We keep losing tenders from state uniform workshops, prison sewing shops and technical colleges. They want an open-top flatbed laser cutter with two heads, so that two people can spread cloth by hand from the front and cut the same piece twice, side by side. Working area is 1,600 x 2,500 mm and heads run at 400 mm/s. They cut cloth, mats, card and thin acrylic, plus foam up to 20 mm thick, with edges within 0.5 mm. The table takes 50 kg of material, spread out, and must be no higher than 800 mm. We'd sell about 200 a year. The room is a locked laser area with eyewear, so the top can stay open.

It has to go through a 2.6 m door on its own feet, take no more than 3.6 m of floor length, stay under 1.2 m tall in use and weigh less than 750 kg. Floors are out of level by up to 20 mm. Supply is 220 V single phase, 2,300 W, through a standard 16 A lead that fits a C20 inlet. The buyer's extractor has 150 mm hoses, the chiller 8 mm bore hoses, the air pump 6 mm hose. The tender also asks for a key, an emergency stop that kills beam and motion, and no firing without cooling water. Their own technicians replace lasers and clean optics with hand tools.

Lowest compliant bid wins, so it must cost us no more than 8,000 euros to build. We have the usual machine-builder's shop: mills, lathes, a router, welding, a powder line, sheet lasers, a turret punch and a press brake that folds up to 1,250 mm. Foundries, moulders, extruders, anodisers, board makers and motion suppliers are all a phone call away.

The designer's answer:

## What the job asks of the machine

Cloth and foam put almost no force on the heads, so the loads come from moving mass. I plan for 2 m/s² along the table and 4 m/s² across it. That reaches 400 mm/s in 40 mm and 20 mm. The other cases are 50 kg on the table, people leaning on the sides, and water lying near 28 kV.

## Where the motion goes, and where the tubes lie

A moving table would need its own 2.87 m plus 2.5 m of travel, which is far over 3.6 m. So the table is fixed and a gantry crosses it.

One laser shared by a beam splitter would halve the power at each head, and one dead tube would stop both. I use two 100 W tubes. Radio-frequency metal tubes last longer, but two of them would pass the 8,000 euro limit alone, so these are sealed glass, 80 x 1,450 mm.

End to end they would take 2,900 mm, wider than the door. They lie side by side across the rear, 115 mm apart and facing opposite ways. One beam runs down the left housing and one down the right, so each head is fed from its own side and neither shadows the other.

## Reach with two heads on one rail

The heads run between stops at x = ±850 and stay 92 mm apart. Either one therefore reaches 1,700 - 92 = 1,608 mm with the other parked. Limit switches act 4 mm ahead of the buffers, which leaves 1,600 mm. Working as a pair, each can cover half the width. Gantry travel is 2,520 mm.

The beam is a 6063 extrusion, 56 x 36 mm. X belts return through its hollow, and a lane behind it holds the cable chains. At 200 a year we use nearly 400 m of it, which justifies a die. The slim section costs stiffness: its own weight, the rail and two heads at the middle bend it by about 0.8 mm if the ends tilt freely.

## Keeping a 1.9 m gantry square

Each end of the gantry rides on two size 15 rail blocks only 72 mm apart, too short a base to hold the beam square alone. The belts must help. Two separate open-loop motors could lose steps singly and rack it, so one motor at the middle of the rear wall turns both belt pulleys through a 15 mm shaft line. At the 450 N peak each half carries 225 N x 15.9 mm = 3.6 N m and twists by about 0.13 mm at the belt, nearly alike on both sides.

The 20-tooth 5M pulley moves 100 mm a turn. Driven directly, a 200-step motor would move 0.5 mm a step, the whole tolerance. A 72:18 belt reducer makes it 0.125 mm. At 400 mm/s the motor turns at 960 rpm. Taking a third of its 1.9 N m there, 0.63 x 4 / 0.0159 = 158 N; I rate it at 150 N. Gantry and heads weigh about 18 kg, so they need 36 N plus drag and rotor inertia.

Each head has the same motor, a 60:20 reducer and a 24-tooth 3M pulley: 0.12 mm a step, rated 120 N. A head of about 1.1 kg needs 4.4 N plus drag and rotor inertia. The belt limits the peak to 250 N.

## A table that holds cloth and lets smoke through

A 10 mm steel plate would weigh 390 kg, over half the allowance. Two 3 mm 5052 sheets weigh about 39 kg, on a tube frame with ribs 576 mm apart. Fifty kilograms spread evenly bends them by about 0.4 mm. They hold 1,204 holes of 10 mm, which suit the turret punch. The sheets are anodised undyed, because the beam would burn paint.

Suction goes through a funnel to two 150 mm spigots. With the table at 680 mm, the funnel slopes by only 31 degrees. Scraps fall into two drawers that meet under the middle; a single one would need nearly 2.9 m of free floor in front.

## Frame and covers without long folds

The bed is a weldment of 80 mm S235 tube with a 3 mm wall, or 2 mm in the two side beams at the bottom. The rails lie on 8 mm pads and are shimmed level.

At this volume press tools don't pay. Our brake stops at 1,250 mm, so long skins are flat laser-cut sheets of 1.5 mm, welded to tubes and ground flush. That costs labour. Shorter pieces are folded, and the trough is made in three lengths. Plates with bearing seats are milled from 6061.

The hood is a second weldment, lowered over the finished mechanism. Its M6 screws pass through 12 mm holes, which take up 3 mm each way.

## Water above, mains below

Tubes and water hoses lie on a steel deck with a kerb 18 mm high, a drain through the left end wall and a sealed gland for each cable. Electrics sit beneath it. Flow switches are on the return lines, so lost water stops the beam.

The safety relay's two channels each pass through emergency stop, key, one lid switch and the relay of one exhaust heat switch, on the interface board. It drops the contactor that feeds motor and laser supplies, and opens the lasers' enable inputs. A heat switch's relay also sounds a buzzer as it drops.

## Bought parts and moving lines

We buy rails, belts, pulleys, bearings, motors, tubes, optics, supplies and the two-laser controller. Four cable chains of 38 mm radius carry the moving lines: one in each side housing and one for each head. Motor leads, switch wires, pointer wires and air hoses run in them.

## Building it and looking after it

Weld, coat and set rivet nuts; then fit feet, table, rails and Y drive. Gantry ends and Y belts follow, then the beam with its heads, the X belts, electrics and tubes. Hood, doors, rear panel, lid and drawers close it.

For service, the rear lid is 2,160 mm wide and folds right over, to lie just above the hood. Tubes and first mirrors have 4 mm of setting each way in height and across. Mirrors tilt on thumb screws. Side doors hang on studs while their screws are driven.

## Check against the brief

- Working area: met along, 2,512 mm. Across it isn't shown: either head has 1,600 mm inside the limit switches, with nothing to spare for their scatter, and at its inner end the moving head then touches the buffer between the two. The side switches must be screwed back by 1 mm, for 1,602 mm.
- Spreading cloth from the front: open there over 1,740 mm; reaching the back is to be tried.
- Speed 400 mm/s: met on calculated force.
- Edges within 0.5 mm: to be tested. There are no encoders, so a lost step goes unnoticed. Step, belt stretch, play and kerf must be added up first.
- 20 mm foam: room met. The focus rises to 26 mm above the table; cutting it, cloth, mats, card and acrylic is to be tested.
- 50 kg spread out: met, about 0.4 mm of bending in the sheets and at most 0.5 mm more in the ribs. Stacked in one bay it would bend the sheet by several millimetres.
- Leaning on the sides: not shown. The inner rim rails run 2.6 m without a post between, so their bending must be worked out.
- Table height: met, 680 mm.
- Door: met, 2,352 mm over hose unions and switch knob.
- Length and height: met, 3,210 mm and 1,046 mm to the top of the key, lid and drawers shut.
- Mass: estimated at 600 kg; a tally of pieces comes nearer 670 kg. Both are under 750 kg; to be weighed.
- Floor: met; the feet give 26 mm up and 31 mm down.
- Power: not shown until tested. Supplies total 2 x 900 + 350 + 150 = 2,300 W, or 14.9 A at a power factor of 0.7, but the 350 and 150 W are outputs, before losses. At 85% efficiency they draw 588 W, which would be 88 W too much with the laser supplies at their full 30 mA. So before the power test we set the controller's power limits to the tubes' 28 mA, read on a meter in each cathode lead: 1,800 x 28/30 + 588 = 2,268 W. The 32 W to spare hang on an assumed efficiency; if we measure over 2,300 W, the limits must drop.
- C20 inlet and 150, 8 and 6 mm hoses: met in size. The 150 mm spigots have only 6 mm free above and below, so their hoses must run straight back, clear of the rear drawer. They push on by 74 mm, up to the heat switches' bosses.
- Key, stop and water guard: provided; to be tested.
- Service with hand tools: met for mirrors, whose caps need a pin spanner, and lenses, freed by unscrewing the nozzle. Tube changes are to be tested, since the new anode must be potted in silicone.
- 8,000 euros: not costed. Parts and labour must be priced before release.

Weak spots. The brief allows the first, the last is cured as drawn, and the others stay open:

- The open top leaves a class 4 laser, safe only in the controlled room.
- The beam path grows to about 5 m at the far corner. The mirror cells pass about 14 mm of beam, so clipping and spot size there need testing, after the width is worked out from the tube's divergence. Too wide, it needs larger mirrors or a collimator.
- The beam's 0.8 mm sag shifts the focus across the table. If that exceeds the lens's depth of focus, the extrusion must be deeper.
- Tarry crumbs can stick to the funnel and must be brushed off with the table sheets out. A beam can set them alight and the extractor would fan the fire, so a heat switch, screwed into a welded boss on each spigot, trips the safety relay and sounds the buzzer in front of the key, at which the operator switches the extractor off; its setting has to be found by test.
- The rear drawer needs 1.1 m of free floor behind the machine and the front one 1.4 m before it, 5.7 m in all with both out. We must ask the buyer whether the 3.6 m includes this.
- Three friction hinges would hold the lid with 7.5 N m against an estimated 6.7, a thin margin. Worn, they could drop it on someone's hands, so it has five, which hold 12.5 N m, for a stiffer pull.

I have yet to find the heat switches' setting, and the model that follows doesn't give one. That holds up its release.

design.py (build123d, millimetres) builds the pieces and their assembly, and ends with product, the parts list, where each made piece names the folder of its shop programs. Its other words: bodies: what moves as one, the first standing still; joins: how the copies of a body hold; joints: a tree, each at 0 in the pose drawn; stops: copies that meet at the end of a range; couples: gears, screws, belts and cables; cables: drawn only; order: each copy with the way it comes from, and how far; show: about six seconds of the product at work; carries: the load of its use; yearly: how many are made in a year; spec: the ratings, loads, sizes and flows of such a product; drives: what moves each axis; tools: tool points with their payload. Part 1 of 5:

FILE: design.py
"""Open-top flatbed CO2 laser cutter: two heads on one gantry, 1600 x 2500 working area."""

import math

from build123d import *


SIDES = (-1, 1)
X, Y, Z = Vector(1, 0, 0), Vector(0, 1, 0), Vector(0, 0, 1)
UP = (Align.CENTER, Align.CENTER, Align.MIN)
DOWN = (Align.CENTER, Align.CENTER, Align.MAX)
PITCH = {3: 0.5, 4: 0.7, 5: 0.8, 6: 1, 8: 1.25, 16: 2}
CLEAR = {3: 3.4, 4: 4.5, 5: 5.5, 16: 17.5}
LEAD_IN, SINK = 0.5, 2.24  # SINK: countersink for ISO 10642, in diameters
NUT_HOLE, NUT_HEAD, NUT_L, NUT_THREAD = {4: 6, 5: 7}, {4: 0.5, 5: 0.6}, {4: 10, 5: 11.9}, {4: 4.5, 5: 5.5}  # rivet nuts with reduced head

# ---- Body ----
HALF, LENGTH, TOP = 1150, 3200, 1010
SKIN = 1.5  # long panels are flat sheets, welded and ground flush, for a brake of 1250
INSIDE, ROOF = HALF - SKIN, TOP - SKIN
OPENING, OPENING_END = 870, 2530
NOSE_Z, NOSE_L = 960, 250
NOSE_SLOPE = (TOP - NOSE_Z) / NOSE_L
NOSE_ANGLE = math.degrees(math.atan(NOSE_SLOPE))
BAND_Z, SEAM_Z, SEAM = 520, 685, 1
HOOD_Z = SEAM_Z + SEAM
HOOD_PLAY = 4  # between two weldments: the hood is located by its nose alone
END_TOP = 900  # of the bed's end walls, beside the rear bay
WALL_Y = 2870  # back of the bulkhead
BED_END = WALL_Y - SKIN
BED_L, BED_MID = BED_END - SKIN, WALL_Y / 2
BACK = LENGTH - SKIN
STAND_HALF, STAND_Z, STAND_TOP = 1085, 262, 495
BEAM, BEAM_WALL = 80, 3  # frame tube
SILL, RIM, TUBE_WALL, LIGHT_WALL = 40, 30, 2, 1.5
GAP_BAR = BAND_Z - STAND_TOP
RAIL_X = 950
BED_TOP = 738
BED_SIDE = RAIL_X + BEAM / 2
FRONT_Y = SKIN + BEAM  # back of the front cross beam
POST_YS = (FRONT_Y + BEAM / 2, BED_MID, BED_END - BEAM / 2)
LEG_X, LEG_W, LEG_Z, LEG_T = 944, 152, 75, 3
LEG_L, FOOT_PLATE_T = 400, 6
LEG_H = STAND_Z - LEG_Z - LEG_T - FOOT_PLATE_T
FOOT_X, FOOT_Y, FOOT_D = 955, 50, 68

# ---- Table, funnel and drawer ----
TABLE_Z, TABLE_T, TABLE_HALF = 680, 3, 868
TABLE_SEAM = 0.5
RIB_TOP = TABLE_Z - TABLE_T
BAR_TOP = RIB_TOP - NUT_HEAD[4]  # the sheets lie on the ribs and on the heads of the bars' rivet nuts
END_BAR_H, CENTRE_BAR_W = 50, 60
TABLE_HOLE, HOLE_PITCH, HOLE_COUNT, FIRST_COLUMN = 10, (54.5, 64), (14, 43), 53
FIRST_ROW = -(HOLE_COUNT[1] - 1) * HOLE_PITCH[1] / 2
TABLE_SCREW_XS = (15, 855)
TABLE_SCREW_YS = (-832, -288, 288, 832)  # from the table's middle
END_SCREWS = [(TABLE_SCREW_XS[0], 1410), (TABLE_SCREW_XS[1], 1410), (TABLE_SCREW_XS[1], 1368)]
TABLE_SCREWS = [*((x, y) for x in TABLE_SCREW_XS for y in TABLE_SCREW_YS), *((x, s * y) for x, y in END_SCREWS for s in SIDES)]
RIB_YS = [BED_MID + k * HOLE_PITCH[1] for k in (-13.5, -4.5, 4.5, 13.5)]  # between the rows of holes
SIDE_BAR_X = RAIL_X - BEAM
SILL_TOP = TABLE_Z + SILL
THIN, FUNNEL_T = 1.2, 1
TROUGH_HALF, TROUGH_TOP, TROUGH_PARTS = 265, 330, 3
FUNNEL_TOP = (SIDE_BAR_X - BEAM / 2, 670)
FUNNEL_LIP = 25
SPIGOT_D, SPIGOT_L, SPIGOT_X, SPIGOT_Z = 150, 100, 130, 439  # for 150 exhaust hose
HEAT_BOSS, HEAT_AT = (20, 14, 12), (84, 16)  # tapped M14 x 1.5; its face from the spigot's axis, and its middle from the wall
HEAT_TIP, HEAT_L, HEAT_PORT_AT = 22, 22, (0, 2980)
DRAWER_FRONT, DRAWER_FRONT_T = (544, 96), 2
DRAWER_HALF, DRAWER_H, DRAWER_L, DRAWER_TAPER = 258, 40, 1432, (60, 15)  # the front drawer and a rear one meet under the table's middle
RUNNER, RUNNER_T, RUNNER_L, RUNNER_BEVEL, DRAWER_PLAY = 20, 3, 1200, 60, 2
DRAWER_Z, DRAWER_PORT = STAND_Z + THIN + RUNNER_T, TROUGH_HALF - 2 * THIN
PULL, PULL_CUP, PULL_SCREWS = (82, 40), (56, 28), 69

# ---- Doors, lid and rear bay ----
DOOR_YS, DOOR_L, DOOR_Z = (937.5, 2202.5), 1235, (703, 988)
DOOR_SCREW_YS = [k * 390 for k in (-1.5, -0.5, 0.5, 1.5)]
DOOR_SCREW_ZS = (711, 979)
DOOR_STUD_YS, DOOR_STUD_HOLE, DOOR_PULL_Z = (-390, 390), 6, 900
HOOD_SCREW_YS, HOOD_SCREW_HOLE, HOOD_PAD, HOOD_WASHER = (120, 800, 1480, 2200, 2750), 12, (30, 10), (18, 6.4, 1.6)
DOOR_SILL_Z = TABLE_Z + HOOD_PAD[1] + SILL / 2
MULLION_YS = (305, 1570, 2835)
LID_HALF, LID_Y, LID_GAP = 1080, 2986, 1
LID_Z, LID_PULL_AT, LID_STOP_X = 794, (450, 860), 900
LOCK_AT, LOCK_D, LOCK_FLATS, LOCK_L, LOCK_CAM = (-700, 835), 19, 16, 16, (35, 16, 2)
HINGE_XS, HINGE, HINGE_T, HINGE_BARREL, HINGE_HOLES = (-940, -470, 0, 470, 940), 50, 6, 13, 30
HINGE_SCREW_XS = [x + s * HINGE_HOLES / 2 for x in HINGE_XS for s in SIDES]
LID_OPEN = round(180 + 2 * math.degrees(math.atan2(HINGE_BARREL / 2 - HINGE_T, HINGE / 2)), 1)
DECK_Z, DECK_T, DECK_BAR_XS = 772, 3, (260, 620, 985)
KERB_H, DRAIN, DRAIN_Y = 18, 10, 3040
PANEL_SCREW_XS = [k * 440 for k in (-2.5, -1.5, -0.5, 0.5, 1.5, 2.5)]
BAY_BAR_ZS = (BAND_Z + SKIN + RIM / 2, DECK_Z - DECK_T - RIM / 2)
BACKPLATE_Y, BACKPLATE_HALF, BACKPLATE_T, UNIT_Z = 2903, 900, 4, 645
UNITS = {  # width, height, depth, places along the backplate
    "Laser supply": (250, 150, 90, (750, -750)), "Controller": (195, 130, 35, (-500,)), "Stepper driver": (34, 118, 76, (-215, -115, -165)),
    "Logic supply": (160, 97, 30, (10,)), "Motor supply": (215, 115, 30, (235,)), "Safety relay": (23, 112, 114, (385,)),
    "Contactor": (45, 77, 86, (440,)), "Breaker": (36, 82, 70, (565,)), "Mains terminals": (44, 60, 40, (505,))}
EAR = 6
BOARD, BOARD_T, BOARD_X, BOARD_HOLES, STANDOFF = (120, 90), 1.6, -320, (110, 80), 10
BOARD_PLUGS = {"supply": (-40, -33), "controller": (-20, -33), "safety relay": (0, -33), "lamps": (20, -33), "fan": (40, -33),
               "flow 1": (-40, 33), "flow 2": (-20, 33), "water guard": (8, 33), "pointers": (40, 33),
               "heat 1": (-30, 0), "heat 2": (-10, 0), "buzzer": (30, 0)}
EARTH_AT, HOOD_EARTH_X, PANEL_EARTH_AT = [(505, 565), (310, 565)], 150, (420, 565)
FAN, FAN_HOLES, FAN_AT = 120, 105, (3035, 603)
INLET_AT, INLET_CUT, INLET_SCREWS = (3135, 610), (32.5, 25), 42  # IEC 60320 C20
MAIN_SWITCH_AT, MAIN_SWITCH_HOLE, MAIN_SWITCH_SCREWS = (3135, 685), 10, 36
WATER_IN, WATER_OUT, AIR_IN = [(3125, 805), (3075, 805)], [(3075, 865), (3125, 865)], [(2980, 620), (2930, 620)]  # all water is above the deck
CABLE_PORT, CABLE_PORT_AT = (72, 16), (1029, 689)
MOTOR_PORT, MOTOR_PORT_AT, DROP_GLAND_Y, GLAND_HOLE = 16, (95, 851), 2966, 12.2
LAMP_L, REAR_LAMP_L, LAMP_Y = 860, 1170, 920
KEYPAD, KEYPAD_X, KEYPAD_S = (195, 135), 1023, 135  # S: up the slope from the nose's edge
KEYPAD_CUT, KEYPAD_STUDS = (165, 115), (182, 100)
STOP_AT, KEY_AT, RESET_AT, BUZZER_AT, SWITCH_HOLE = (970, 385), (1060, 385), (942, 480), (1060, 320), 22.3
USB, USB_AT, USB_CUT, USB_STUDS = (140, 40), (1032, 480), (96, 26), 122

# ---- Guides ----
RAIL, RAIL_PITCH, RAIL_SINK = 15, 60, 5.3  # size 15 profile rail, M4 at 60
BLOCK_H, BLOCK_W, BLOCK_L, BLOCK_HOLES = 28, 34, 61.4, 26
PAD_W, PAD_T, PAD_Y = 40, 8, (16, 2824)
RAIL_Z = BED_TOP + PAD_T
Y_RAIL_L, Y_RAIL_MID, X_RAIL_L = 2660, 1440, 1770
GANTRY_Y, Y_TRAVEL = 2170, (104, 2624)  # of the nozzles; a gantry size along y counts from them
HEAD_XS, X_REACH = (-60, 771), 850
ANGLE, ANGLE_T, BRACKET_W, BRACKET_H = 40, 6, 32, 32
BRACKET_HOLES, BRACKET_SPAN = (16, 32), 16
BUFFER_D, BUFFER_L = 10, 8
MAGNET, MAGNET_HOLE, LID_MAGNET = (3, 2), (3.1, 3), (8, 1)  # the small one works a limit switch 4 ahead of its buffer
IDLER_ANGLE, IDLER_HOLES, IDLER_WASHER, IDLER_AXLE = (50, 10), (20, 13), 1.6, 8

# ---- Gantry ----
PLATE_T = 8
PLATE_Z = RAIL_Z + BLOCK_H
PLATE_TOP = PLATE_Z + PLATE_T
BLOCK_YS = (40, 112)
CARRIAGE_Y = 24
GIRDER_Y = CARRIAGE_Y + PLATE_T + BLOCK_H
GIRDER_HALF, GIRDER_W, GIRDER_H = 985, 56, 36
GIRDER_SIDE, GIRDER_SKIN = 9, 4.5
GIRDER_BACK, GIRDER_TOP = GIRDER_Y + GIRDER_W, PLATE_TOP + GIRDER_H
X_RAIL_Z = PLATE_TOP + GIRDER_H / 2
GIRDER_BOLTS = [(x, y) for x in (892, 974) for y in (GIRDER_Y + GIRDER_SIDE / 2, GIRDER_BACK - GIRDER_SIDE / 2)]
NOTCH_W, NOTCH_H = 26, 17  # the Y belt's way under the beam
LANE_W, LANE_T, LANE_H = 33, 3, 15
LANE_Y = GIRDER_BACK + LANE_W / 2
PLATE_Y = (2, GIRDER_BACK + LANE_W + LANE_T)  # the end plates meet the buffers, so they reach as far back as the lane's lip

# ---- Drives ----
TOOTH = {3: (0.38, 0.85, 1.2, 1.9, 1.1), 5: (0.57, 1.17, 2.06, 3.2, 1.9)}  # HTD: land, back, depth, width at root and tip
NARROW, WIDE = 15, 20
Y_BELT_X, SHAFT_Y, SHAFT_Z, SHAFT_D = 918, 2826, 778, 15
Y_TEETH, Y_SPAN = 20, 2785
Y_REDUCER, X_REDUCER = (72, 18, 97), (60, 20, 90)  # teeth of wheel, pinion and belt
X_TEETH, X_SHAFT_X, X_IDLER_X, X_SHAFT_Z, X_SHAFT_D, X_PULLEY_BORE = 24, 1080, 1014, 814, 8, 10
X_BELT_YS = (79, 97)
MOTOR, MOTOR_L, MOTOR_HOLES, MOTOR_PILOT, MOTOR_FLANGE = 57, 76, 47.14, 38.1, 5  # NEMA 23
MOTOR_SEAT, MOTOR_PLATE_HALF, BELT_PLANE, TAKE_UP = 5, 30, 15, 3
Y_MOTOR_X = 27
HUB_L, FLAT = 7, 0.5
BIG_BEARING, SMALL_BEARING, PRESS, SHAFT_PRESS = (15, 35, 11), (8, 22, 7), 0.02, 0.008  # 6202 and F608 in N7 seats and on m5 journals, so with C3 clearance
BEARING_FLANGE = (25, 1.5)  # of the F608
REDUCER_T, BEARING_BLOCK_T, BEARING_BLOCK_XS = 24, 14, (887, 939)  # a block on each side of a Y pulley
WALL_FOOT, WALL_SCREWS = 11, 58  # a driver passes over the rail pads to the lower screws
MILL_R = 3.5  # inside corners of milled outlines
COUPLING_D, COUPLING_L, COUPLING_XS = 34, 40, (69, 840)
RING_L = 3
CHEEK_T, CHEEK_TOP, CHEEK_SCREW_XS, DRIVE_PLATE_SCREWS = 12, 18, (1025, 1100), (42, 22)
CHEEK_YS = (GIRDER_Y - CHEEK_T, GIRDER_BACK)  # their front faces
DRIVE_PLATE_Y = GIRDER_BACK + CHEEK_T
JAW_L, PRESSURE_T = {3: 45, 5: 65}, {3: 3, 5: 4}  # by the belt's pitch; six teeth or more of each end are held
JAW_HEEL, JAW_SCREWS = 11, 30
Y_JAW_Y = 36
CHAIN_W, CHAIN_H, CHAIN_R, LINK = 30.6, 16, 38, 25
CHAIN_FLOOR, CHAIN_HOLES = 3, 14
CHAIN_FOOT = 40  # so much of the lower run stays straight in every pose
Y_CHAIN_X, Y_BEND_Y, Y_ANCHOR_Y, Y_TOW_Y = 1075, 1100, 1395, 82
X_BEND_XS, X_ANCHOR_X = (-477, 832), 13  # 39 links each: with a head parked, its bend stops short of the Y belt
TRAY_W, TRAY_H, TRAY_Y = 40, 15, (15, 2300)  # behind the anchor it bears the upper run

# ---- Optics ----
RAY_Z, RAY_X, RAY_HOLE = 850, 1040, 50
TUBE_D, TUBE_L, TUBE_YS, TUBE_END = 80, 1450, (3012, 3127), 900
SADDLE_XS, SADDLE, SADDLE_SCREWS, STRAP_SCREWS, STRAP_T = (620, -260), (112, 50, 20), (60, 10), 98, 2
SADDLE_Z, SETTING = PLATE_TOP, 4  # tubes and first mirrors are set by 4 each way, in height and across
CRADLE_ANGLE, CRADLE_STUDS = (30, 5), (92, 18)
STAND_STUD, STAND_SCREW = 26, 17  # from the bracket's heel, and from the post's foot
MIRROR_D, MIRROR_T = 25, 3
PRISM_LEG, PRISM_TIP, PRISM_HALF, PRISM_FACE, PRISM_BORE = 30, 14, CARRIAGE_Y, 9, 17
PRISM_SCREWS, PRISM_HOLE = [(-25, -13), (-13, -25)], 4.3
CELL_D, CELL_WINDOW, CELL_LIP, CELL_BACK, CELL_THREAD = 46, 23, 1.5, 10.5, 28
ADJUSTER_R, ADJUSTER_ANGLES, ADJUSTER_THREAD, ADJUSTER_NUT = 18.5, (0, 128, 232), 12, 1.5
SPRING_D, SPRING_WIRE, SPRING_FREE = 5.5, 0.8, 8
SPRING_L = PRISM_FACE - ADJUSTER_NUT - CELL_LIP
POST_W, POST_OFF = 30, -19
DOWEL, DOWEL_SPAN, DOWEL_FIT = (4, 12), 20, 0.02  # tight in the end plate, sliding in the post
POST_X = RAY_X + POST_OFF
POST_H = RAY_Z - PRISM_HALF - PLATE_TOP
CARRIAGE_W, CARRIAGE_Z = 84, (768, 846)
HOLDER_W, HOLDER_H, HOLDER_Z, HOLDER_SCREWS = 44, 44, 773, 34
BRIDGE_T, BRIDGE_W, BRIDGE_SCREWS, BRIDGE_SCREW_Z = 2, 50, 68, 840
TOW_SPACER = 30
BARREL_D, BARREL_BORE, BARREL_THREAD, BARREL_TOP = 24, 16, 22, 798
FOCUS, FOCUS_SCREW_Z, GROOVE_DEPTH = (-9, 21), 782, 1.5
NOZZLE_Z, NOZZLE_L, NOZZLE_D, NOZZLE_TIP, NOZZLE_CONE = 690, 61, 26, 6, 22
LENS_D, LENS_T, LENS_SEAT, AIR_PORT = 20, 2, 46, 28  # from the nozzle's tip, which stands 4.8 above the focus
O_RING, RING_GAP = (17, 1.5), 1.2  # under the lens, squeezed by a fifth
POINTER_Z, POINTER_BACK, POINTER_DROP, POINTER_TILT = 774, 26, 36, 45  # its ray meets the lens axis on the table; the air elbow swings past it as the nozzle is unscrewed


def pitch_radius(teeth, pitch):
    return teeth * pitch / (2 * math.pi)


def centres(wheel, pinion, belt, pitch=3):
    """The distance between two pulleys that an endless belt gives."""
    big, small, span = pitch_radius(wheel, pitch), pitch_radius(pinion, pitch), belt * pitch / 4
    for _ in range(12):
        lean = math.asin((big - small) / span)
        span = (belt * pitch - big * (math.pi + 2 * lean) - small * (math.pi - 2 * lean)) / (2 * math.cos(lean))
    return span


def rail_holes(length):
    count = (length - 12) // RAIL_PITCH + 1
    return [(k - (count - 1) / 2) * RAIL_PITCH for k in range(count)]


def lamp_screws(length):
    return [s * (length / 2 + 8) for s in SIDES]


def square(across, along=None):
    return [(s * across / 2, t * (along or across) / 2) for s in SIDES for t in SIDES]


def frame(at, z=Z, x=None):
    """A place whose z axis, and x axis if it matters, point as given."""
    return Plane(origin=at, x_dir=x, z_dir=z).location


Y_CENTRES, X_CENTRES = centres(*Y_REDUCER), centres(*X_REDUCER)
Y_RUN_Z = SHAFT_Z - pitch_radius(Y_TEETH, 5)  # pitch lines of the clamped runs
X_RUN_Z = X_SHAFT_Z + pitch_radius(X_TEETH, 3)
BRIDGE_Z = X_RUN_Z + TOOTH[3][1] + PRESSURE_T[3]
X_HEEL, Y_HEEL = (NARROW + JAW_HEEL) / 2 + 0.5, (WIDE + JAW_HEEL) / 2 + 0.5  # from a belt's middle to its clamp screws
Y_STOP_YS = (Y_TRAVEL[0] + PLATE_Y[0] - BUFFER_L, Y_TRAVEL[1] + PLATE_Y[1] + BUFFER_L)
X_STOP_X, X_STOP_Z = X_REACH + CARRIAGE_W / 2 + BUFFER_L, 817
HEAD_GAP = CARRIAGE_W + BUFFER_L
IDLER_Y = SHAFT_Y - Y_SPAN
IDLER_BRACKET_X = Y_BELT_X + WIDE / 2 + 3.5 + IDLER_WASHER
LID_STOP_HOLES = [(s * BRACKET_SPAN / 2, BRACKET_HOLES[1]) for s in SIDES]
FUNNEL_ANGLE = math.degrees(math.atan2(FUNNEL_TOP[1] - FUNNEL_T - TROUGH_TOP, FUNNEL_TOP[0] - TROUGH_HALF + THIN))
FUNNEL_W = round((FUNNEL_TOP[0] - TROUGH_HALF) / math.cos(math.radians(FUNNEL_ANGLE))) + FUNNEL_LIP
TUBE_NIPPLES, TUBE_PINS = (45, TUBE_L - 45), (80, TUBE_L - 80)  # from the output end
GLANDS = {  # one for each cable through the deck
    "anode": [(s * (TUBE_END - TUBE_L - 30), y) for s, y in zip(SIDES, TUBE_YS)], "cathode": [(s * (TUBE_END - TUBE_PINS[0]), y - 42) for s, y in zip(SIDES, TUBE_YS)],
    "lid": [(s * (LID_STOP_X + 40), 3150) for s in SIDES], "flow": [(-1105, 3100), (-1070, 3100)], "motor": [(MOTOR_PORT_AT[0], DROP_GLAND_Y)], "earth": [(55, DROP_GLAND_Y)]}
GLAND_SPOTS = [at for some in GLANDS.values() for at in some]
LID_BRACKET_XS = (-LID_STOP_X, LID_STOP_X, LOCK_AT[0])  # two stops, and the keeper of the lock
LID_STUDS = [(x - u, BACK - BUFFER_L - v) for x in LID_BRACKET_XS for u, v in LID_STOP_HOLES]
CRADLE_STUD_SPOTS = [(s * x - SADDLE[2] / 2 - CRADLE_STUDS[1], y + t * CRADLE_STUDS[0] / 2) for s, y in zip(SIDES, TUBE_YS) for x in SADDLE_XS for t in SIDES]
STAND_STUD_SPOTS = [(s * (POST_X - POST_W / 2 - STAND_STUD), y + POST_OFF + t * BRACKET_SPAN / 2) for s, y in zip(SIDES, TUBE_YS) for t in SIDES]
END_BLOCK_XS = sorted(s * x for s in SIDES for x in BEARING_BLOCK_XS)
WALL_BLOCK_XS = (*END_BLOCK_XS, Y_MOTOR_X - MOTOR_SEAT + REDUCER_T / 2)
NOSE = frame((0, 0, NOSE_Z), (0, -NOSE_SLOPE, 1), X)  # the sloping face: y runs up it


# ---- Features and stock that several pieces share ----

def hole(d, depth):
    Cylinder(d / 2, depth, align=DOWN, mode=Mode.SUBTRACT)


def tapped(d, depth):
    """A blind thread, with the core hole three pitches deeper."""
    hole(d, depth)
    hole(d - PITCH[d], depth + 3 * PITCH[d])


def seat(d, depth):
    """A bearing seat with its lead-in."""
    hole(d, depth)
    Cone(d / 2 - LEAD_IN, d / 2 + LEAD_IN, 2 * LEAD_IN, align=DOWN, mode=Mode.SUBTRACT)


def box(x0, x1, y0, y1, z0, z1, mode=Mode.ADD):
    with Locations(((x0 + x1) / 2, (y0 + y1) / 2, (z0 + z1) / 2)):
        Box(abs(x1 - x0), abs(y1 - y0), abs(z1 - z0), mode=mode)


def rod(d, z0, z1, at=(0, 0), mode=Mode.ADD):
    with Locations((*at, min(z0, z1))):
        Cylinder(d / 2, abs(z1 - z0), align=UP, mode=mode)


def oblong(x0, x1, y0, y1, mode=Mode.ADD):
    with Locations(((x0 + x1) / 2, (y0 + y1) / 2)):
        Rectangle(abs(x1 - x0), abs(y1 - y0), mode=mode)


def pierce(d, spots):
    with Locations(*spots):
        Circle(d / 2, mode=Mode.SUBTRACT)


def turned(*profile):
    """A revolve about z of a closed profile of (radius, z)."""
    with BuildPart() as piece:
        with BuildSketch(Plane.XZ):
            Polygon(*profile, align=None)
        revolve(axis=Axis.Z)
    return piece.part


def sleeve(outer, bore, length):
    with BuildPart() as piece:
        Cylinder(outer / 2, length, align=UP)
        Hole(bore / 2)
    return piece.part


def flat(sketch, thickness=SKIN):
    with BuildPart() as piece:
        extrude(sketch.sketch, amount=thickness)
    return piece.part


def strip(x0, x1, y0, y1, thickness=SKIN):
    with BuildSketch() as outline:
        oblong(x0, x1, y0, y1)
    return flat(outline, thickness)


def folded(corners, thickness, plane):
    """The section of a folded sheet: corners run along its outside, turning left; inside radius one thickness."""
    ways = [(Vector(b) - Vector(a)).normalized() for a, b in zip(corners, corners[1:])]
    lefts = [Z.cross(way) for way in ways]
    shifts = [lefts[0], *((a + b) / (1 + a.dot(b)) for a, b in zip(lefts, lefts[1:])), lefts[-1]]
    inner = [Vector(c) + shift * thickness for c, shift in zip(corners, shifts)]
    with BuildSketch(plane) as section:
        with BuildLine():
            FilletPolyline(*corners, radius=2 * thickness)
            FilletPolyline(*inner, radius=thickness)
            Line(corners[0], inner[0])
            Line(corners[-1], inner[-1])
        make_face()
    return section.sketch


def nut_holes(nuts, wall):
    for at, way, thread in nuts:
        with Locations(frame(at, way)):
            hole(NUT_HOLE[thread], wall + SKIN)


def tube(w, h, wall, start, end, nuts=(), mitres=(0, 0)):
    """Box tube along x, w across and h high, with the holes of its rivet nuts."""
    with BuildPart() as piece:
        with BuildSketch(Plane.YZ.offset(start - h)):
            RectangleRounded(w, h, 2 * wall)
            RectangleRounded(w - 2 * wall, h - 2 * wall, wall, mode=Mode.SUBTRACT)
        extrude(amount=end - start + 2 * h)
        for x, way, mitre in zip((start, end), (1, -1), mitres):
            split(bisect_by=Plane((x, 0, 0), z_dir=Vector(1, 0, -math.tan(math.radians(mitre))) * way))
        nut_holes(nuts, wall)
    return piece.part


def angle(leg, wall, length):
    """Equal angle along x, its heel on the axis and its legs toward +y and +z."""
    with BuildPart() as piece:
        with BuildSketch(Plane.YZ):
            Polygon((0, 0), (leg, 0), (leg, wall), (wall, wall), (wall, leg), (0, leg), align=None)
        extrude(amount=length / 2, both=True)
    return piece.part


# ---- Stand and bed: one weldment. A tube that runs front to back has the machine's y as its x ----

DOOR_NUT_YS = [y + u for y in DOOR_YS for u in DOOR_SCREW_YS]
RIVET_NUTS = {  # in each thin wall that takes screws: place, way out, thread. Their holes are spotted from the covers after welding; a hinge's nuts grip the skin too
    "Drive beam": [((x, -BEAM / 2, s * WALL_SCREWS / 2), -Y, 5) for x in WALL_BLOCK_XS for s in SIDES],
    "Table end bar": [((s * x, BED_MID - y - SKIN - BEAM / 2, END_BAR_H / 2), Z, 4) for s in SIDES for x, y in END_SCREWS],
    "Table side bar": [((y, SIDE_BAR_X - TABLE_SCREW_XS[1], SILL / 2), Z, 4) for y in TABLE_SCREW_YS],
    "Table centre bar": [((y, s * TABLE_SCREW_XS[0], SILL / 2), Z, 4) for y in TABLE_SCREW_YS for s in SIDES],
    **{name: [((y, -s * RIM / 2, DOOR_SCREW_ZS[0] - DOOR_SILL_Z), Y * -s, 4) for y in DOOR_NUT_YS] for s, name in zip(SIDES, ("Left door sill", "Right door sill"))},
    "Chain tray": [((Y_ANCHOR_Y, s * CHAIN_HOLES / 2, TUBE_WALL), Z, 4) for s in SIDES],
    "Bay bar": [((x, RIM / 2, 0), Y, 4) for x in PANEL_SCREW_XS],
    "Rim rail": [((LAMP_Y + u, 0, -RIM / 2), -Z, 4) for u in lamp_screws(LAMP_L)],
    "Rear rim": [((u, 0, -RIM / 2), -Z, 4) for u in lamp_screws(REAR_LAMP_L)],
    **{name: [((y, -s * SILL / 2, DOOR_SCREW_ZS[1] - ROOF + SILL / 2), Y * -s, 4) for y in DOOR_NUT_YS] for s, name in zip(SIDES, ("Left door head", "Right door head"))},
    **{name: [*(((x, 0, h / 2 + SKIN), Z, 5) for x in HINGE_SCREW_XS), ((HOOD_EARTH_X, 0, -h / 2), -Z, 4)] for name, h in (("Hinge bar", RIM), ("Lid bar", GAP_BAR))},
}


def make_leg_shell():
    with BuildPart() as shell:
        w, l = LEG_W / 2, LEG_L / 2
        extrude(folded([(LEG_T - w, -l), (w, -l), (w, l), (LEG_T - w, l)], LEG_T, Plane.XY), amount=LEG_H, dir=Z)
    return shell.part


def make_leg_side():
    return strip(-LEG_L / 2, LEG_L / 2, 0, LEG_H, LEG_T)


def leg_end(thickness, feet=()):
    with BuildSketch() as outline:
        Rectangle(LEG_W, LEG_L)
        fillet(outline.vertices().group_by(Axis.X)[-1], 2 * LEG_T)
        if feet:
            pierce(CLEAR[16], feet)
    return flat(outline, thickness)


def make_leg_plate():
    return leg_end(LEG_T)


def make_foot_plate():
    return leg_end(FOOT_PLATE_T, [(FOOT_X - LEG_X, FOOT_Y - LEG_L / 2)])


def make_stand_beam():
    return tube(BEAM, BEAM, TUBE_WALL, SKIN, BED_END)


def make_bed_beam():
    return tube(BEAM, BEAM, BEAM_WALL, SKIN, WALL_Y + BEAM)


def make_post():
    return tube(BEAM, BEAM, BEAM_WALL, STAND_Z + BEAM, BED_TOP - BEAM)


def make_cross_beam():
    return tube(BEAM, BEAM, BEAM_WALL, SKIN - STAND_HALF, STAND_HALF - SKIN)


def make_drive_beam():
    return tube(BEAM, BEAM, BEAM_WALL, -INSIDE, INSIDE, RIVET_NUTS["Drive beam"])


def make_ledge():
    return tube(SILL, SILL, LIGHT_WALL, FRONT_Y, BED_END)


def make_gap_bar():
    return tube(GAP_BAR, GAP_BAR, LIGHT_WALL, FRONT_Y, BED_END)


def make_front_gap_bar():
    return tube(GAP_BAR, GAP_BAR, LIGHT_WALL, SKIN - STAND_HALF, STAND_HALF - SKIN)


PAD_RAIL_HOLES = [(Y_RAIL_MID + y, 0) for y in rail_holes(Y_RAIL_L)]
PAD_STOP_HOLES = {side: [(y + s * u, -side * t * BRACKET_SPAN / 2) for y, s in zip(Y_STOP_YS, SIDES) for u, t in zip(BRACKET_HOLES, SIDES)] for side in SIDES}
PAD_IDLER_HOLES = {side: [(IDLER_Y + t * IDLER_HOLES[0] / 2, -side * v) for t in SIDES for v in (0, IDLER_HOLES[1])] for side in SIDES}


def make_rail_pad():
    """Flat bar under a Y rail, tapped for it, for both stops and for the idler bracket, of either side."""
    with BuildPart() as pad:
        box(*PAD_Y, -PAD_W / 2, PAD_W / 2, -PAD_T / 2, PAD_T / 2)
        for d, holes in ((4, PAD_RAIL_HOLES + PAD_STOP_HOLES[-1] + PAD_STOP_HOLES[1]), (5, sorted({*PAD_IDLER_HOLES[-1], *PAD_IDLER_HOLES[1]}))):
            with Locations(*holes):
                Hole(d / 2)
    return pad.part


def make_sill():
    return tube(SILL, SILL, LIGHT_WALL, SKIN, BED_END)


def make_hood_pad():
    w, t = HOOD_PAD
    with BuildPart() as pad:
        Box(w, w, t)
        Hole(3)
    return pad.part


def make_table_end_bar():
    return tube(BEAM, END_BAR_H, TUBE_WALL, -TABLE_HALF, TABLE_HALF, RIVET_NUTS["Table end bar"])


def make_table_side_bar():
    half = BED_L / 2 - BEAM
    return tube(BEAM, SILL, TUBE_WALL, -half, half, RIVET_NUTS["Table side bar"])


def make_table_centre_bar():
    half = BED_L / 2 - BEAM
    return tube(CENTRE_BAR_W, SILL, TUBE_WALL, -half, half, RIVET_NUTS["Table centre bar"])


def make_table_rib():
    return tube(SILL, SILL, LIGHT_WALL, CENTRE_BAR_W / 2, SIDE_BAR_X - BEAM / 2)


def make_table_sheet():
    """The right sheet; turned end for end it is the left one."""
    with BuildSketch() as outline:
        oblong(TABLE_SEAM, TABLE_HALF, -BED_L / 2, BED_L / 2)
    holes = [Wire.make_circle(TABLE_HOLE / 2, Plane((FIRST_COLUMN + i * HOLE_PITCH[0], FIRST_ROW + k * HOLE_PITCH[1], 0))) for i in range(HOLE_COUNT[0]) for k in range(HOLE_COUNT[1])]
    with BuildPart() as sheet:
        extrude(Face(outline.wire(), holes), amount=TABLE_T, dir=Z, clean=False)
        with Locations(*[(x, y, TABLE_T) for x, y in TABLE_SCREWS]):
            CounterSinkHole(CLEAR[4] / 2, SINK * 4 / 2, counter_sink_angle=90)
    return sheet.part


def make_funnel_sheet():
    """Its upper edge lies on x = 0, notched for the table's ribs and rear bar; turned over it is the left one."""
    with BuildSketch() as outline:
        oblong(-FUNNEL_W, 0, FRONT_Y + THIN, BED_END)
        for y, width, under in (*((y, SILL, RIB_TOP - SILL) for y in RIB_YS), (BED_END - BEAM / 2, BEAM, BAR_TOP - END_BAR_H)):
            depth = math.ceil((FUNNEL_TOP[1] - under + 1) / math.sin(math.radians(FUNNEL_ANGLE)))
            oblong(-depth, 0, y - width / 2 - 1, y + width / 2 + 1, Mode.SUBTRACT)
    return flat(outline, FUNNEL_T)


def make_funnel_front():
    return strip(-FUNNEL_TOP[0], FUNNEL_TOP[0], TROUGH_TOP, BAR_TOP - SILL, THIN)


def make_trough():
    h = TROUGH_TOP - STAND_Z
    with BuildPart() as trough:
        extrude(folded([(-TROUGH_HALF, h), (-TROUGH_HALF, 0), (TROUGH_HALF, 0), (TROUGH_HALF, h)], THIN, Plane.XZ), amount=BED_L / TROUGH_PARTS, dir=Y)
    return trough.part


def make_trough_cap():
    return strip(-TROUGH_HALF, TROUGH_HALF, SKIN, FRONT_Y, THIN)


def make_runner():
    """Both legs are bevelled at each end, to lead the drawer in."""
    slope = math.tan(math.radians(RUNNER_BEVEL))
    with BuildPart() as runner:
        add(angle(RUNNER, RUNNER_T, RUNNER_L))
        for s in SIDES:
            split(bisect_by=Plane((s * RUNNER_L / 2, 0, 0), z_dir=(-s, -slope, -slope)))
    return runner.part


def make_spigot():
    """The boss of its heat switch sits in a hole on +x."""
    with BuildPart() as spigot:
        add(sleeve(SPIGOT_D, SPIGOT_D - 2 * SKIN, SPIGOT_L))
        with Locations(frame((HEAT_AT[0], 0, HEAT_AT[1]), X)):
            hole(HEAT_BOSS[0], 2 * HEAT_BOSS[2])
    return spigot.part


def make_heat_boss():
    return sleeve(*HEAT_BOSS)


def wall_nut_holes(*xs):
    pierce(12, [(x, SHAFT_Z + s * WALL_SCREWS / 2) for x in xs for s in SIDES])


def make_bulkhead():
    """Rear wall of the plenum and of the cutting room."""
    with BuildSketch() as outline:
        oblong(-STAND_HALF, STAND_HALF, STAND_Z, BAND_Z)
        oblong(-INSIDE, INSIDE, BAND_Z, BED_TOP)
        oblong(-OPENING, OPENING, BED_TOP, ROOF - HOOD_PLAY)
        with Locations(*[(s * RAIL_X, BED_TOP - BEAM) for s in SIDES]):  # the bed beams lie in its notches
            RectangleRounded(BEAM + 0.6, 2 * BEAM, 2 * BEAM_WALL, align=(Align.CENTER, Align.MIN), mode=Mode.SUBTRACT)
        oblong(-DRAWER_PORT, DRAWER_PORT, STAND_Z, TROUGH_TOP, Mode.SUBTRACT)
        pierce(SPIGOT_D - 4 * SKIN, [(s * SPIGOT_X, SPIGOT_Z) for s in SIDES])
        with Locations(*[(s * CABLE_PORT_AT[0], CABLE_PORT_AT[1]) for s in SIDES]):
            SlotOverall(*CABLE_PORT, mode=Mode.SUBTRACT)
        pierce(MOTOR_PORT, [MOTOR_PORT_AT])
        wall_nut_holes(WALL_BLOCK_XS[-1])
    return flat(outline)


def make_housing_wall():
    """Rear wall of a side housing, with the beam's hole."""
    with BuildSketch() as outline:
        oblong(OPENING + SEAM, INSIDE, BED_TOP, END_TOP)
        oblong(OPENING + SEAM, INSIDE - HOOD_PLAY, END_TOP, ROOF - HOOD_PLAY)
        pierce(RAY_HOLE, [(RAY_X, RAY_Z)])
        wall_nut_holes(*BEARING_BLOCK_XS)
    return flat(outline)


def make_front_skirt():
    with BuildSketch() as outline:
        oblong(-STAND_HALF, STAND_HALF, STAND_Z, STAND_TOP)
        oblong(-DRAWER_PORT, DRAWER_PORT, STAND_Z, TROUGH_TOP, Mode.SUBTRACT)
    return flat(outline)


def make_side_skirt():
    return strip(SKIN, BED_END, STAND_Z, STAND_TOP)


def make_front_band():
    with BuildSketch() as outline:
        oblong(-HALF, HALF, BAND_Z, SEAM_Z)
        oblong(-OPENING, OPENING, RIB_TOP - END_BAR_H - 2, SEAM_Z, Mode.SUBTRACT)
    return flat(outline)


def make_side_band():
    return strip(SKIN, WALL_Y, BAND_Z, SEAM_Z)


def make_side_floor():
    """Floor of a side housing, and underside of the band."""
    with BuildSketch() as outline:
        oblong(BED_SIDE, INSIDE, SKIN, BED_END)
        pierce(10, [(Y_CHAIN_X + s * CHAIN_HOLES / 2, Y_ANCHOR_Y) for s in SIDES])
    return flat(outline, THIN)


def make_chain_tray():
    with BuildPart() as tray:
        box(*TRAY_Y, -TRAY_W / 2, TRAY_W / 2, 0, TRAY_H)
        box(*TRAY_Y, TUBE_WALL - TRAY_W / 2, TRAY_W / 2 - TUBE_WALL, TUBE_WALL, TRAY_H, Mode.SUBTRACT)
        nut_holes(RIVET_NUTS["Chain tray"], TUBE_WALL)
    return tray.part


def make_bay_floor():
    with BuildSketch() as outline:
        oblong(-INSIDE, INSIDE, WALL_Y, BACK)
        pierce(MOTOR_PORT, [HEAT_PORT_AT])  # for the heat switches' wires
    return flat(outline)


def make_bay_bar():
    return tube(RIM, RIM, TUBE_WALL, -INSIDE, INSIDE, RIVET_NUTS["Bay bar"])


def make_deck_bar():
    return tube(RIM, RIM, TUBE_WALL, WALL_Y + BEAM, BACK - NUT_HEAD[4] - RIM)


def bay_end():
    """An end wall of the rear bay, which bears the deck."""
    oblong(WALL_Y, BACK, BAND_Z, LID_Z - 2)
    oblong(WALL_Y, BACK - HOOD_PLAY, LID_Z - 2, END_TOP)


def make_water_end():
    with BuildSketch() as outline:
        bay_end()
        pierce(16.5, [*WATER_IN, *WATER_OUT, *AIR_IN])
        with Locations((DRAIN_Y, DECK_Z + DRAIN / 2)):  # spilt water leaves the deck here
            SlotOverall(3 * DRAIN, DRAIN, mode=Mode.SUBTRACT)
    return flat(outline)


def make_mains_end():
    with BuildSketch() as outline:
        bay_end()
        with Locations(MAIN_SWITCH_AT):
            pierce(MAIN_SWITCH_HOLE, [(0, 0)])
            pierce(CLEAR[4], square(MAIN_SWITCH_SCREWS))
        with Locations(INLET_AT):
            RectangleRounded(*INLET_CUT, 2, mode=Mode.SUBTRACT)
            pierce(CLEAR[3], [(s * INLET_SCREWS / 2, 0) for s in SIDES])
        with Locations(FAN_AT):
            with Locations(*square(FAN_HOLES)):
                Circle(CLEAR[4] / 2, mode=Mode.SUBTRACT)
            for y in range(-45, 46, 10):  # fan grille
                with Locations((0, y)):
                    SlotOverall(2 * round(math.sqrt(55**2 - y**2)), 6, mode=Mode.SUBTRACT)
    return flat(outline)


def unit_screws():
    return [(x, UNIT_Z + s * (h / 2 + EAR)) for _, h, _, xs in UNITS.values() for x in xs for s in SIDES]


def board_screws():
    return [(BOARD_X + x, UNIT_Z + z) for x, z in square(*BOARD_HOLES)]


def make_backplate():
    with BuildSketch() as outline:
        oblong(-BACKPLATE_HALF, BACKPLATE_HALF, BAND_Z + SKIN, BED_TOP)
        pierce(4, [*unit_screws(), *EARTH_AT])
        pierce(3, board_screws())
    return flat(outline, BACKPLATE_T)


def make_tube_deck():
    """A tray over the electrics: its seams are welded tight, and it is pierced only for clinch studs and sealed glands."""
    with BuildSketch() as outline:
        oblong(-INSIDE, INSIDE, WALL_Y + BEAM, BACK - 1)
        pierce(5, CRADLE_STUD_SPOTS + STAND_STUD_SPOTS)
        pierce(4, LID_STUDS)
        pierce(GLAND_HOLE, GLAND_SPOTS)
    return flat(outline, DECK_T)


def make_deck_kerb():
    return strip(-INSIDE, INSIDE, DECK_Z, DECK_Z + KERB_H)


def make_rear_panel():
    with BuildSketch() as outline:
        oblong(-HALF, HALF, BAND_Z, LID_Z - 2)
        pierce(CLEAR[4], [*((x, z) for x in PANEL_SCREW_XS for z in BAY_BAR_ZS), PANEL_EARTH_AT])
        with Locations((-750, UNIT_Z), (-165, UNIT_Z)):  # air inlets
            with GridLocations(14, 0, 14, 1):
                SlotOverall(110, 6, rotation=90, mode=Mode.SUBTRACT)
    return flat(outline)


# ---- Hood: a second weldment, lowered over the finished mechanism ----

def housing_top(side):
    """Nose front, slope and top of one housing."""
    with BuildPart() as top:
        section = folded([(OPENING_END, TOP), (NOSE_L, TOP), (0, NOSE_Z), (0, HOOD_Z)], SKIN, Plane.YZ.offset(side * OPENING))
        extrude(section, amount=HALF - OPENING, dir=X * side)
        if side > 0:
            with BuildSketch(Plane(NOSE)):
                with Locations((KEYPAD_X, KEYPAD_S)):
                    RectangleRounded(*KEYPAD_CUT, 3)
                    with Locations(*square(*KEYPAD_STUDS)):
                        Circle(CLEAR[4] / 2)
            extrude(amount=-SKIN, mode=Mode.SUBTRACT)
            with BuildSketch(Plane.XY.offset(TOP)):
                with Locations(STOP_AT, KEY_AT, RESET_AT, BUZZER_AT):
                    Circle(SWITCH_HOLE / 2)
                with Locations(USB_AT):
                    RectangleRounded(*USB_CUT, 3)
                    with GridLocations(USB_STUDS, 0, 2, 1):
                        Circle(CLEAR[4] / 2)
            extrude(amount=-SKIN, mode=Mode.SUBTRACT)
    return top.part


def make_left_top():
    return housing_top(-1)


def make_right_top():
    return housing_top(1)


def make_rear_top():
    with BuildSketch() as outline:
        oblong(-HALF, HALF, OPENING_END, LENGTH)
        oblong(-LID_HALF - 2 * LID_GAP, LID_HALF + 2 * LID_GAP, LID_Y - LID_GAP, LENGTH, Mode.SUBTRACT)
        pierce(NUT_HOLE[5], [(x, LID_Y - HINGE_HOLES / 2) for x in HINGE_SCREW_XS])
    return flat(outline)


def make_hood_side():
    under = NOSE_Z - SKIN / math.cos(math.radians(NOSE_ANGLE))
    with BuildSketch() as outline:
        Polygon((SKIN, HOOD_Z), (WALL_Y, HOOD_Z), (WALL_Y, ROOF), ((ROOF - under) / NOSE_SLOPE, ROOF), (SKIN, under + SKIN * NOSE_SLOPE), align=None)
        oblong(WALL_Y - HOOD_PLAY, WALL_Y, HOOD_Z, END_TOP + HOOD_PLAY, Mode.SUBTRACT)
        fillet(outline.vertices().group_by(Axis.X)[0].sort_by(Axis.Y)[-1], 2)
        with Locations(*[(y, sum(DOOR_Z) / 2) for y in DOOR_YS]):
            RectangleRounded(DOOR_L + 2, DOOR_Z[1] - DOOR_Z[0] + 2, 6, mode=Mode.SUBTRACT)
    return flat(outline)


def make_hood_end():
    return strip(WALL_Y, BACK, END_TOP + HOOD_PLAY, ROOF)


def make_hood_corner():
    return strip(LID_HALF + 2 * LID_GAP, HALF, LID_Z, ROOF)


def make_rim_rail():
    return tube(RIM, RIM, TUBE_WALL, NOSE_L, BED_END - HOOD_PLAY, RIVET_NUTS["Rim rail"])


def make_nose_rail():
    return tube(RIM, RIM, TUBE_WALL, 0, (NOSE_L - SKIN - RIM) / math.cos(math.radians(NOSE_ANGLE)), mitres=(NOSE_ANGLE, NOSE_ANGLE))


def make_nose_post():
    top = NOSE_Z + (SKIN + RIM / 2) * NOSE_SLOPE - SKIN - 0.7
    return tube(RIM, RIM, TUBE_WALL, SILL_TOP, top, mitres=(0, NOSE_ANGLE))


def make_rear_rim():
    return tube(RIM, RIM, TUBE_WALL, -OPENING, OPENING, RIVET_NUTS["Rear rim"])


DOOR_HEAD_Y = (NOSE_L + 30, BED_END - HOOD_PLAY)


def door_head(side, nuts):
    """The doors hang in it by their studs."""
    with BuildPart() as head:
        add(tube(SILL, SILL, TUBE_WALL, *DOOR_HEAD_Y, nuts))
        with Locations(*[frame((y + u, -side * SILL / 2, DOOR_SCREW_ZS[1] - ROOF + SILL / 2), Y * -side) for y in DOOR_YS for u in DOOR_STUD_YS]):
            hole(DOOR_STUD_HOLE, TUBE_WALL + SKIN)
    return head.part


def make_left_door_head():
    return door_head(-1, RIVET_NUTS["Left door head"])


def make_right_door_head():
    return door_head(1, RIVET_NUTS["Right door head"])


def door_sill(nuts):
    """The hood's foot: it stands on the bed's pads, and its wide holes take up what the two weldments differ."""
    with BuildPart() as sill:
        add(tube(RIM, SILL, TUBE_WALL, SKIN, BED_END - HOOD_PLAY, nuts))
        with Locations(*[(y, 0, SILL / 2) for y in HOOD_SCREW_YS]):
            hole(HOOD_SCREW_HOLE, SILL)
    return sill.part


def make_left_door_sill():
    return door_sill(RIVET_NUTS["Left door sill"])


def make_right_door_sill():
    return door_sill(RIVET_NUTS["Right door sill"])


def make_mullion():
    return tube(RIM, RIM, TUBE_WALL, DOOR_SILL_Z + SILL / 2, ROOF - SILL)


def make_hinge_bar():
    return tube(RIM, RIM, LIGHT_WALL, -INSIDE, INSIDE, RIVET_NUTS["Hinge bar"])


def make_door():
    with BuildSketch() as outline:
        with Locations((0, sum(DOOR_Z) / 2)):
            RectangleRounded(DOOR_L, DOOR_Z[1] - DOOR_Z[0], 5)
        pierce(CLEAR[4], [(y, z) for y in DOOR_SCREW_YS for z in DOOR_SCREW_ZS])
        pierce(5, [(y, DOOR_SCREW_ZS[1]) for y in DOOR_STUD_YS])
        with Locations((0, DOOR_PULL_Z)):
            pull_cutout(Mode.SUBTRACT)
    return flat(outline)


def pull_cutout(mode=Mode.ADD):
    RectangleRounded(PULL_CUP[0] + 1, PULL_CUP[1] + 1, 2, mode=mode)
    with GridLocations(PULL_SCREWS, 0, 2, 1):
        Circle(CLEAR[4] / 2, mode=mode)


LOCK = frame((LOCK_AT[0], LENGTH, LOCK_AT[1]), Y, -Z)  # locked, its cam points down


def lid_pull(side):
    return frame((side * LID_PULL_AT[0], LENGTH, LID_PULL_AT[1]), Y, -X)


def lid_half(side):
    """The lid is folded in two halves and welded under the middle hinge"""
    with BuildPart() as lid:
        extrude(folded([(LENGTH, LID_Z), (LENGTH, TOP), (LID_Y + LID_GAP, TOP)], SKIN, Plane.YZ), amount=LID_HALF, dir=X * side)
        with Locations(*[(x, LID_Y + HINGE_HOLES / 2, TOP) for x in HINGE_SCREW_XS if x * side > 0]):
            hole(NUT_HOLE[5], SKIN)
        with BuildSketch(Plane(lid_pull(side))):
            pull_cutout()
        extrude(amount=-SKIN, mode=Mode.SUBTRACT)
        if side * LOCK_AT[0] > 0:
            with BuildSketch(Plane(LOCK)):
                Circle(LOCK_D / 2 + 0.1)
                Rectangle(2 * LOCK_D, LOCK_FLATS + 0.2, mode=Mode.INTERSECT)
            extrude(amount=-SKIN, mode=Mode.SUBTRACT)
    return lid.part


def make_left_lid():
    return lid_half(-1)


def make_right_lid():
    return lid_half(1)


LID_BAR_HALF = LID_HALF - 5


def make_lid_bar():
    return tube(GAP_BAR, GAP_BAR, LIGHT_WALL, -LID_BAR_HALF, LID_BAR_HALF, RIVET_NUTS["Lid bar"])


# ---- Scrap drawers ----

def make_drawer_pan():
    """Half a pan, whose sides fall toward its end as a lead-in; two are butt welded, for a brake of 1250"""
    end, (run, fall) = DRAWER_L / 2, DRAWER_TAPER
    with BuildPart() as pan:
        extrude(folded([(-DRAWER_HALF, DRAWER_H), (-DRAWER_HALF, 0), (DRAWER_HALF, 0), (DRAWER_HALF, DRAWER_H)], THIN, Plane.XZ), amount=end, dir=Y)
        split(bisect_by=Plane((0, end, DRAWER_H - fall), z_dir=(0, -fall, -run)))
    return pan.part


def make_drawer_back():
    with BuildSketch() as outline:
        oblong(-DRAWER_HALF, DRAWER_HALF, 0, DRAWER_H - DRAWER_TAPER[1])
        fillet(outline.vertices().group_by(Axis.Y)[0], 2 * THIN)
    return flat(outline, THIN)


def make_drawer_front():
    with BuildSketch() as outline:
        RectangleRounded(*DRAWER_FRONT, 2)
        pull_cutout(Mode.SUBTRACT)
    return flat(outline, DRAWER_FRONT_T)

# ---- Gantry and drives ----

def make_girder():
    """The extruded beam: the X belts return through its hollow, and the X chains lie in the lane behind it."""
    lane = GIRDER_BACK + LANE_W
    with BuildPart() as girder:
        with BuildSketch(Plane.YZ):
            oblong(GIRDER_Y, GIRDER_BACK, PLATE_TOP, GIRDER_TOP)
            oblong(GIRDER_Y + GIRDER_SIDE, GIRDER_BACK - GIRDER_SIDE, PLATE_TOP + GIRDER_SKIN, GIRDER_TOP - GIRDER_SKIN, Mode.SUBTRACT)
            oblong(GIRDER_BACK, lane, PLATE_TOP, PLATE_TOP + LANE_T)
            oblong(lane, lane + LANE_T, PLATE_TOP, PLATE_TOP + LANE_H)
        extrude(amount=GIRDER_HALF, both=True)
        with Locations(*[(s * Y_BELT_X, GIRDER_BACK, PLATE_TOP) for s in SIDES]):
            Box(NOTCH_W, 3 * GIRDER_W, NOTCH_H, align=UP, mode=Mode.SUBTRACT)
        with Locations(*[(s * x, y, GIRDER_TOP) for s in SIDES for x, y in GIRDER_BOLTS]):
            hole(CLEAR[5], GIRDER_H)
        front = [(x, X_RAIL_Z) for x in rail_holes(X_RAIL_L)] + [(s * (X_STOP_X + u), X_STOP_Z - BRACKET_SPAN / 2) for s in SIDES for u in BRACKET_HOLES]
        with Locations(*[frame((x, GIRDER_Y, z), -Y) for x, z in front]):
            hole(4, GIRDER_SIDE)
        with Locations(*[(x, LANE_Y + y, PLATE_TOP + LANE_T) for x, y in square(2 * X_ANCHOR_X, CHAIN_HOLES)]):
            hole(CLEAR[4], LANE_T)
    return girder.part


PLATE_MAGNETS = {s: frame((s * (RAIL_X + BRACKET_SPAN / 2), y, PLATE_T / 2), Y * s) for s, y in zip(SIDES, PLATE_Y)}  # the left plate works the front switch, the right the rear one


def end_plate(side):
    """Ties the beam to two Y blocks, and carries an X drive, a mirror, the belt clamp and the chain's end."""
    inner, heel, outer, back = GIRDER_BOLTS[0][0] - 10, Y_BELT_X - Y_HEEL - 6, X_SHAFT_X + MOTOR_PLATE_HALF, DRIVE_PLATE_Y
    corners = [(heel, PLATE_Y[0]), (RAY_X + 5, PLATE_Y[0]), (outer, CHEEK_YS[0] - 8), (outer, back), (GIRDER_HALF + 20, back), (GIRDER_HALF, PLATE_Y[1]),
               (heel, PLATE_Y[1]), (inner, back), (inner, GIRDER_Y - 2), (heel, GIRDER_Y - 16)]
    with BuildPart() as plate:
        with BuildSketch():
            Polygon(*[(side * x, y) for x, y in corners[::side]], align=None)
        extrude(amount=PLATE_T)
        fillet(plate.edges().filter_by(Axis.Z), 8)
        with Locations(*[(side * RAIL_X + u, y + v, PLATE_T) for y in BLOCK_YS for u, v in square(BLOCK_HOLES)]):
            CounterBoreHole(CLEAR[4] / 2, 4, 4.4)
        for d, spots in ((5, GIRDER_BOLTS), (4, [(Y_CHAIN_X + s * CHAIN_HOLES / 2, Y_TOW_Y) for s in SIDES]),
                         (CLEAR[5], [(POST_X, -POST_OFF), *((x, y + CHEEK_T / 2) for x in CHEEK_SCREW_XS for y in CHEEK_YS)]),
                         (DOWEL[0] - DOWEL_FIT, [(POST_X, s * DOWEL_SPAN / 2 - POST_OFF) for s in SIDES]),
                         (CLEAR[4], [(Y_BELT_X - Y_HEEL, Y_JAW_Y + s * JAW_SCREWS / 2) for s in SIDES])):
            with Locations(*[(side * x, y) for x, y in spots]):
                Hole(d / 2)
        with Locations(PLATE_MAGNETS[side]):
            hole(*MAGNET_HOLE)
    return plate.part


def make_left_end_plate():
    return end_plate(-1)


def make_right_end_plate():
    return end_plate(1)


def motor_slots(y):
    """Pilot and screw slots of a NEMA 23 flange, which slides along y to tighten its belt."""
    with Locations((0, y)):
        SlotCenterToCenter(TAKE_UP, MOTOR_PILOT + 0.1, rotation=90, mode=Mode.SUBTRACT)
        with Locations(*square(MOTOR_HOLES)):
            SlotCenterToCenter(TAKE_UP, CLEAR[5], rotation=90, mode=Mode.SUBTRACT)


def make_cheek():
    """Two of them, about a jack shaft, bear it and the other belt's idler on both sides of the belts. A screw from the toe pushes the idler's axle along the slot."""
    foot, toe, idler_at = PLATE_TOP - X_SHAFT_Z, GIRDER_HALF + 5 - X_SHAFT_X, X_IDLER_X - X_SHAFT_X
    with BuildPart() as cheek:
        with BuildSketch() as outline:
            oblong(toe, MOTOR_PLATE_HALF, foot, CHEEK_TOP)
            fillet(outline.vertices().group_by(Axis.Y)[-1], 5)
            pierce(5, square(*DRIVE_PLATE_SCREWS))
            with Locations((idler_at, 0)):
                SlotCenterToCenter(2 * TAKE_UP, IDLER_AXLE + 0.2, mode=Mode.SUBTRACT)
        extrude(amount=CHEEK_T)
        with Locations(frame((0, 0, CHEEK_T)), frame((0, 0, 0), -Z)):
            seat(SMALL_BEARING[1] - PRESS, CHEEK_T)
        with Locations(*[frame((x - X_SHAFT_X, foot, CHEEK_T / 2), -Y) for x in CHEEK_SCREW_XS]):
            tapped(5, 10)
        with Locations(frame((toe, 0, CHEEK_T / 2), -X)):
            hole(5, idler_at - toe)
    return cheek.part


def make_drive_plate():
    """Holds an X motor over its jack shaft; it is thin, so that the belt runs within the motor's shaft."""
    with BuildPart() as plate:
        with BuildSketch() as outline:
            oblong(-MOTOR_PLATE_HALF, MOTOR_PLATE_HALF, -CHEEK_TOP - 2, X_CENTRES + 33)
            fillet(outline.vertices(), 7)
            motor_slots(X_CENTRES)
            pierce(12, [(0, 0)])
        extrude(amount=MOTOR_SEAT)
        with Locations(*[(x, y, MOTOR_SEAT) for x, y in square(*DRIVE_PLATE_SCREWS)]):
            CounterSinkHole(CLEAR[5] / 2, SINK * 5 / 2, counter_sink_angle=90)
    return plate.part
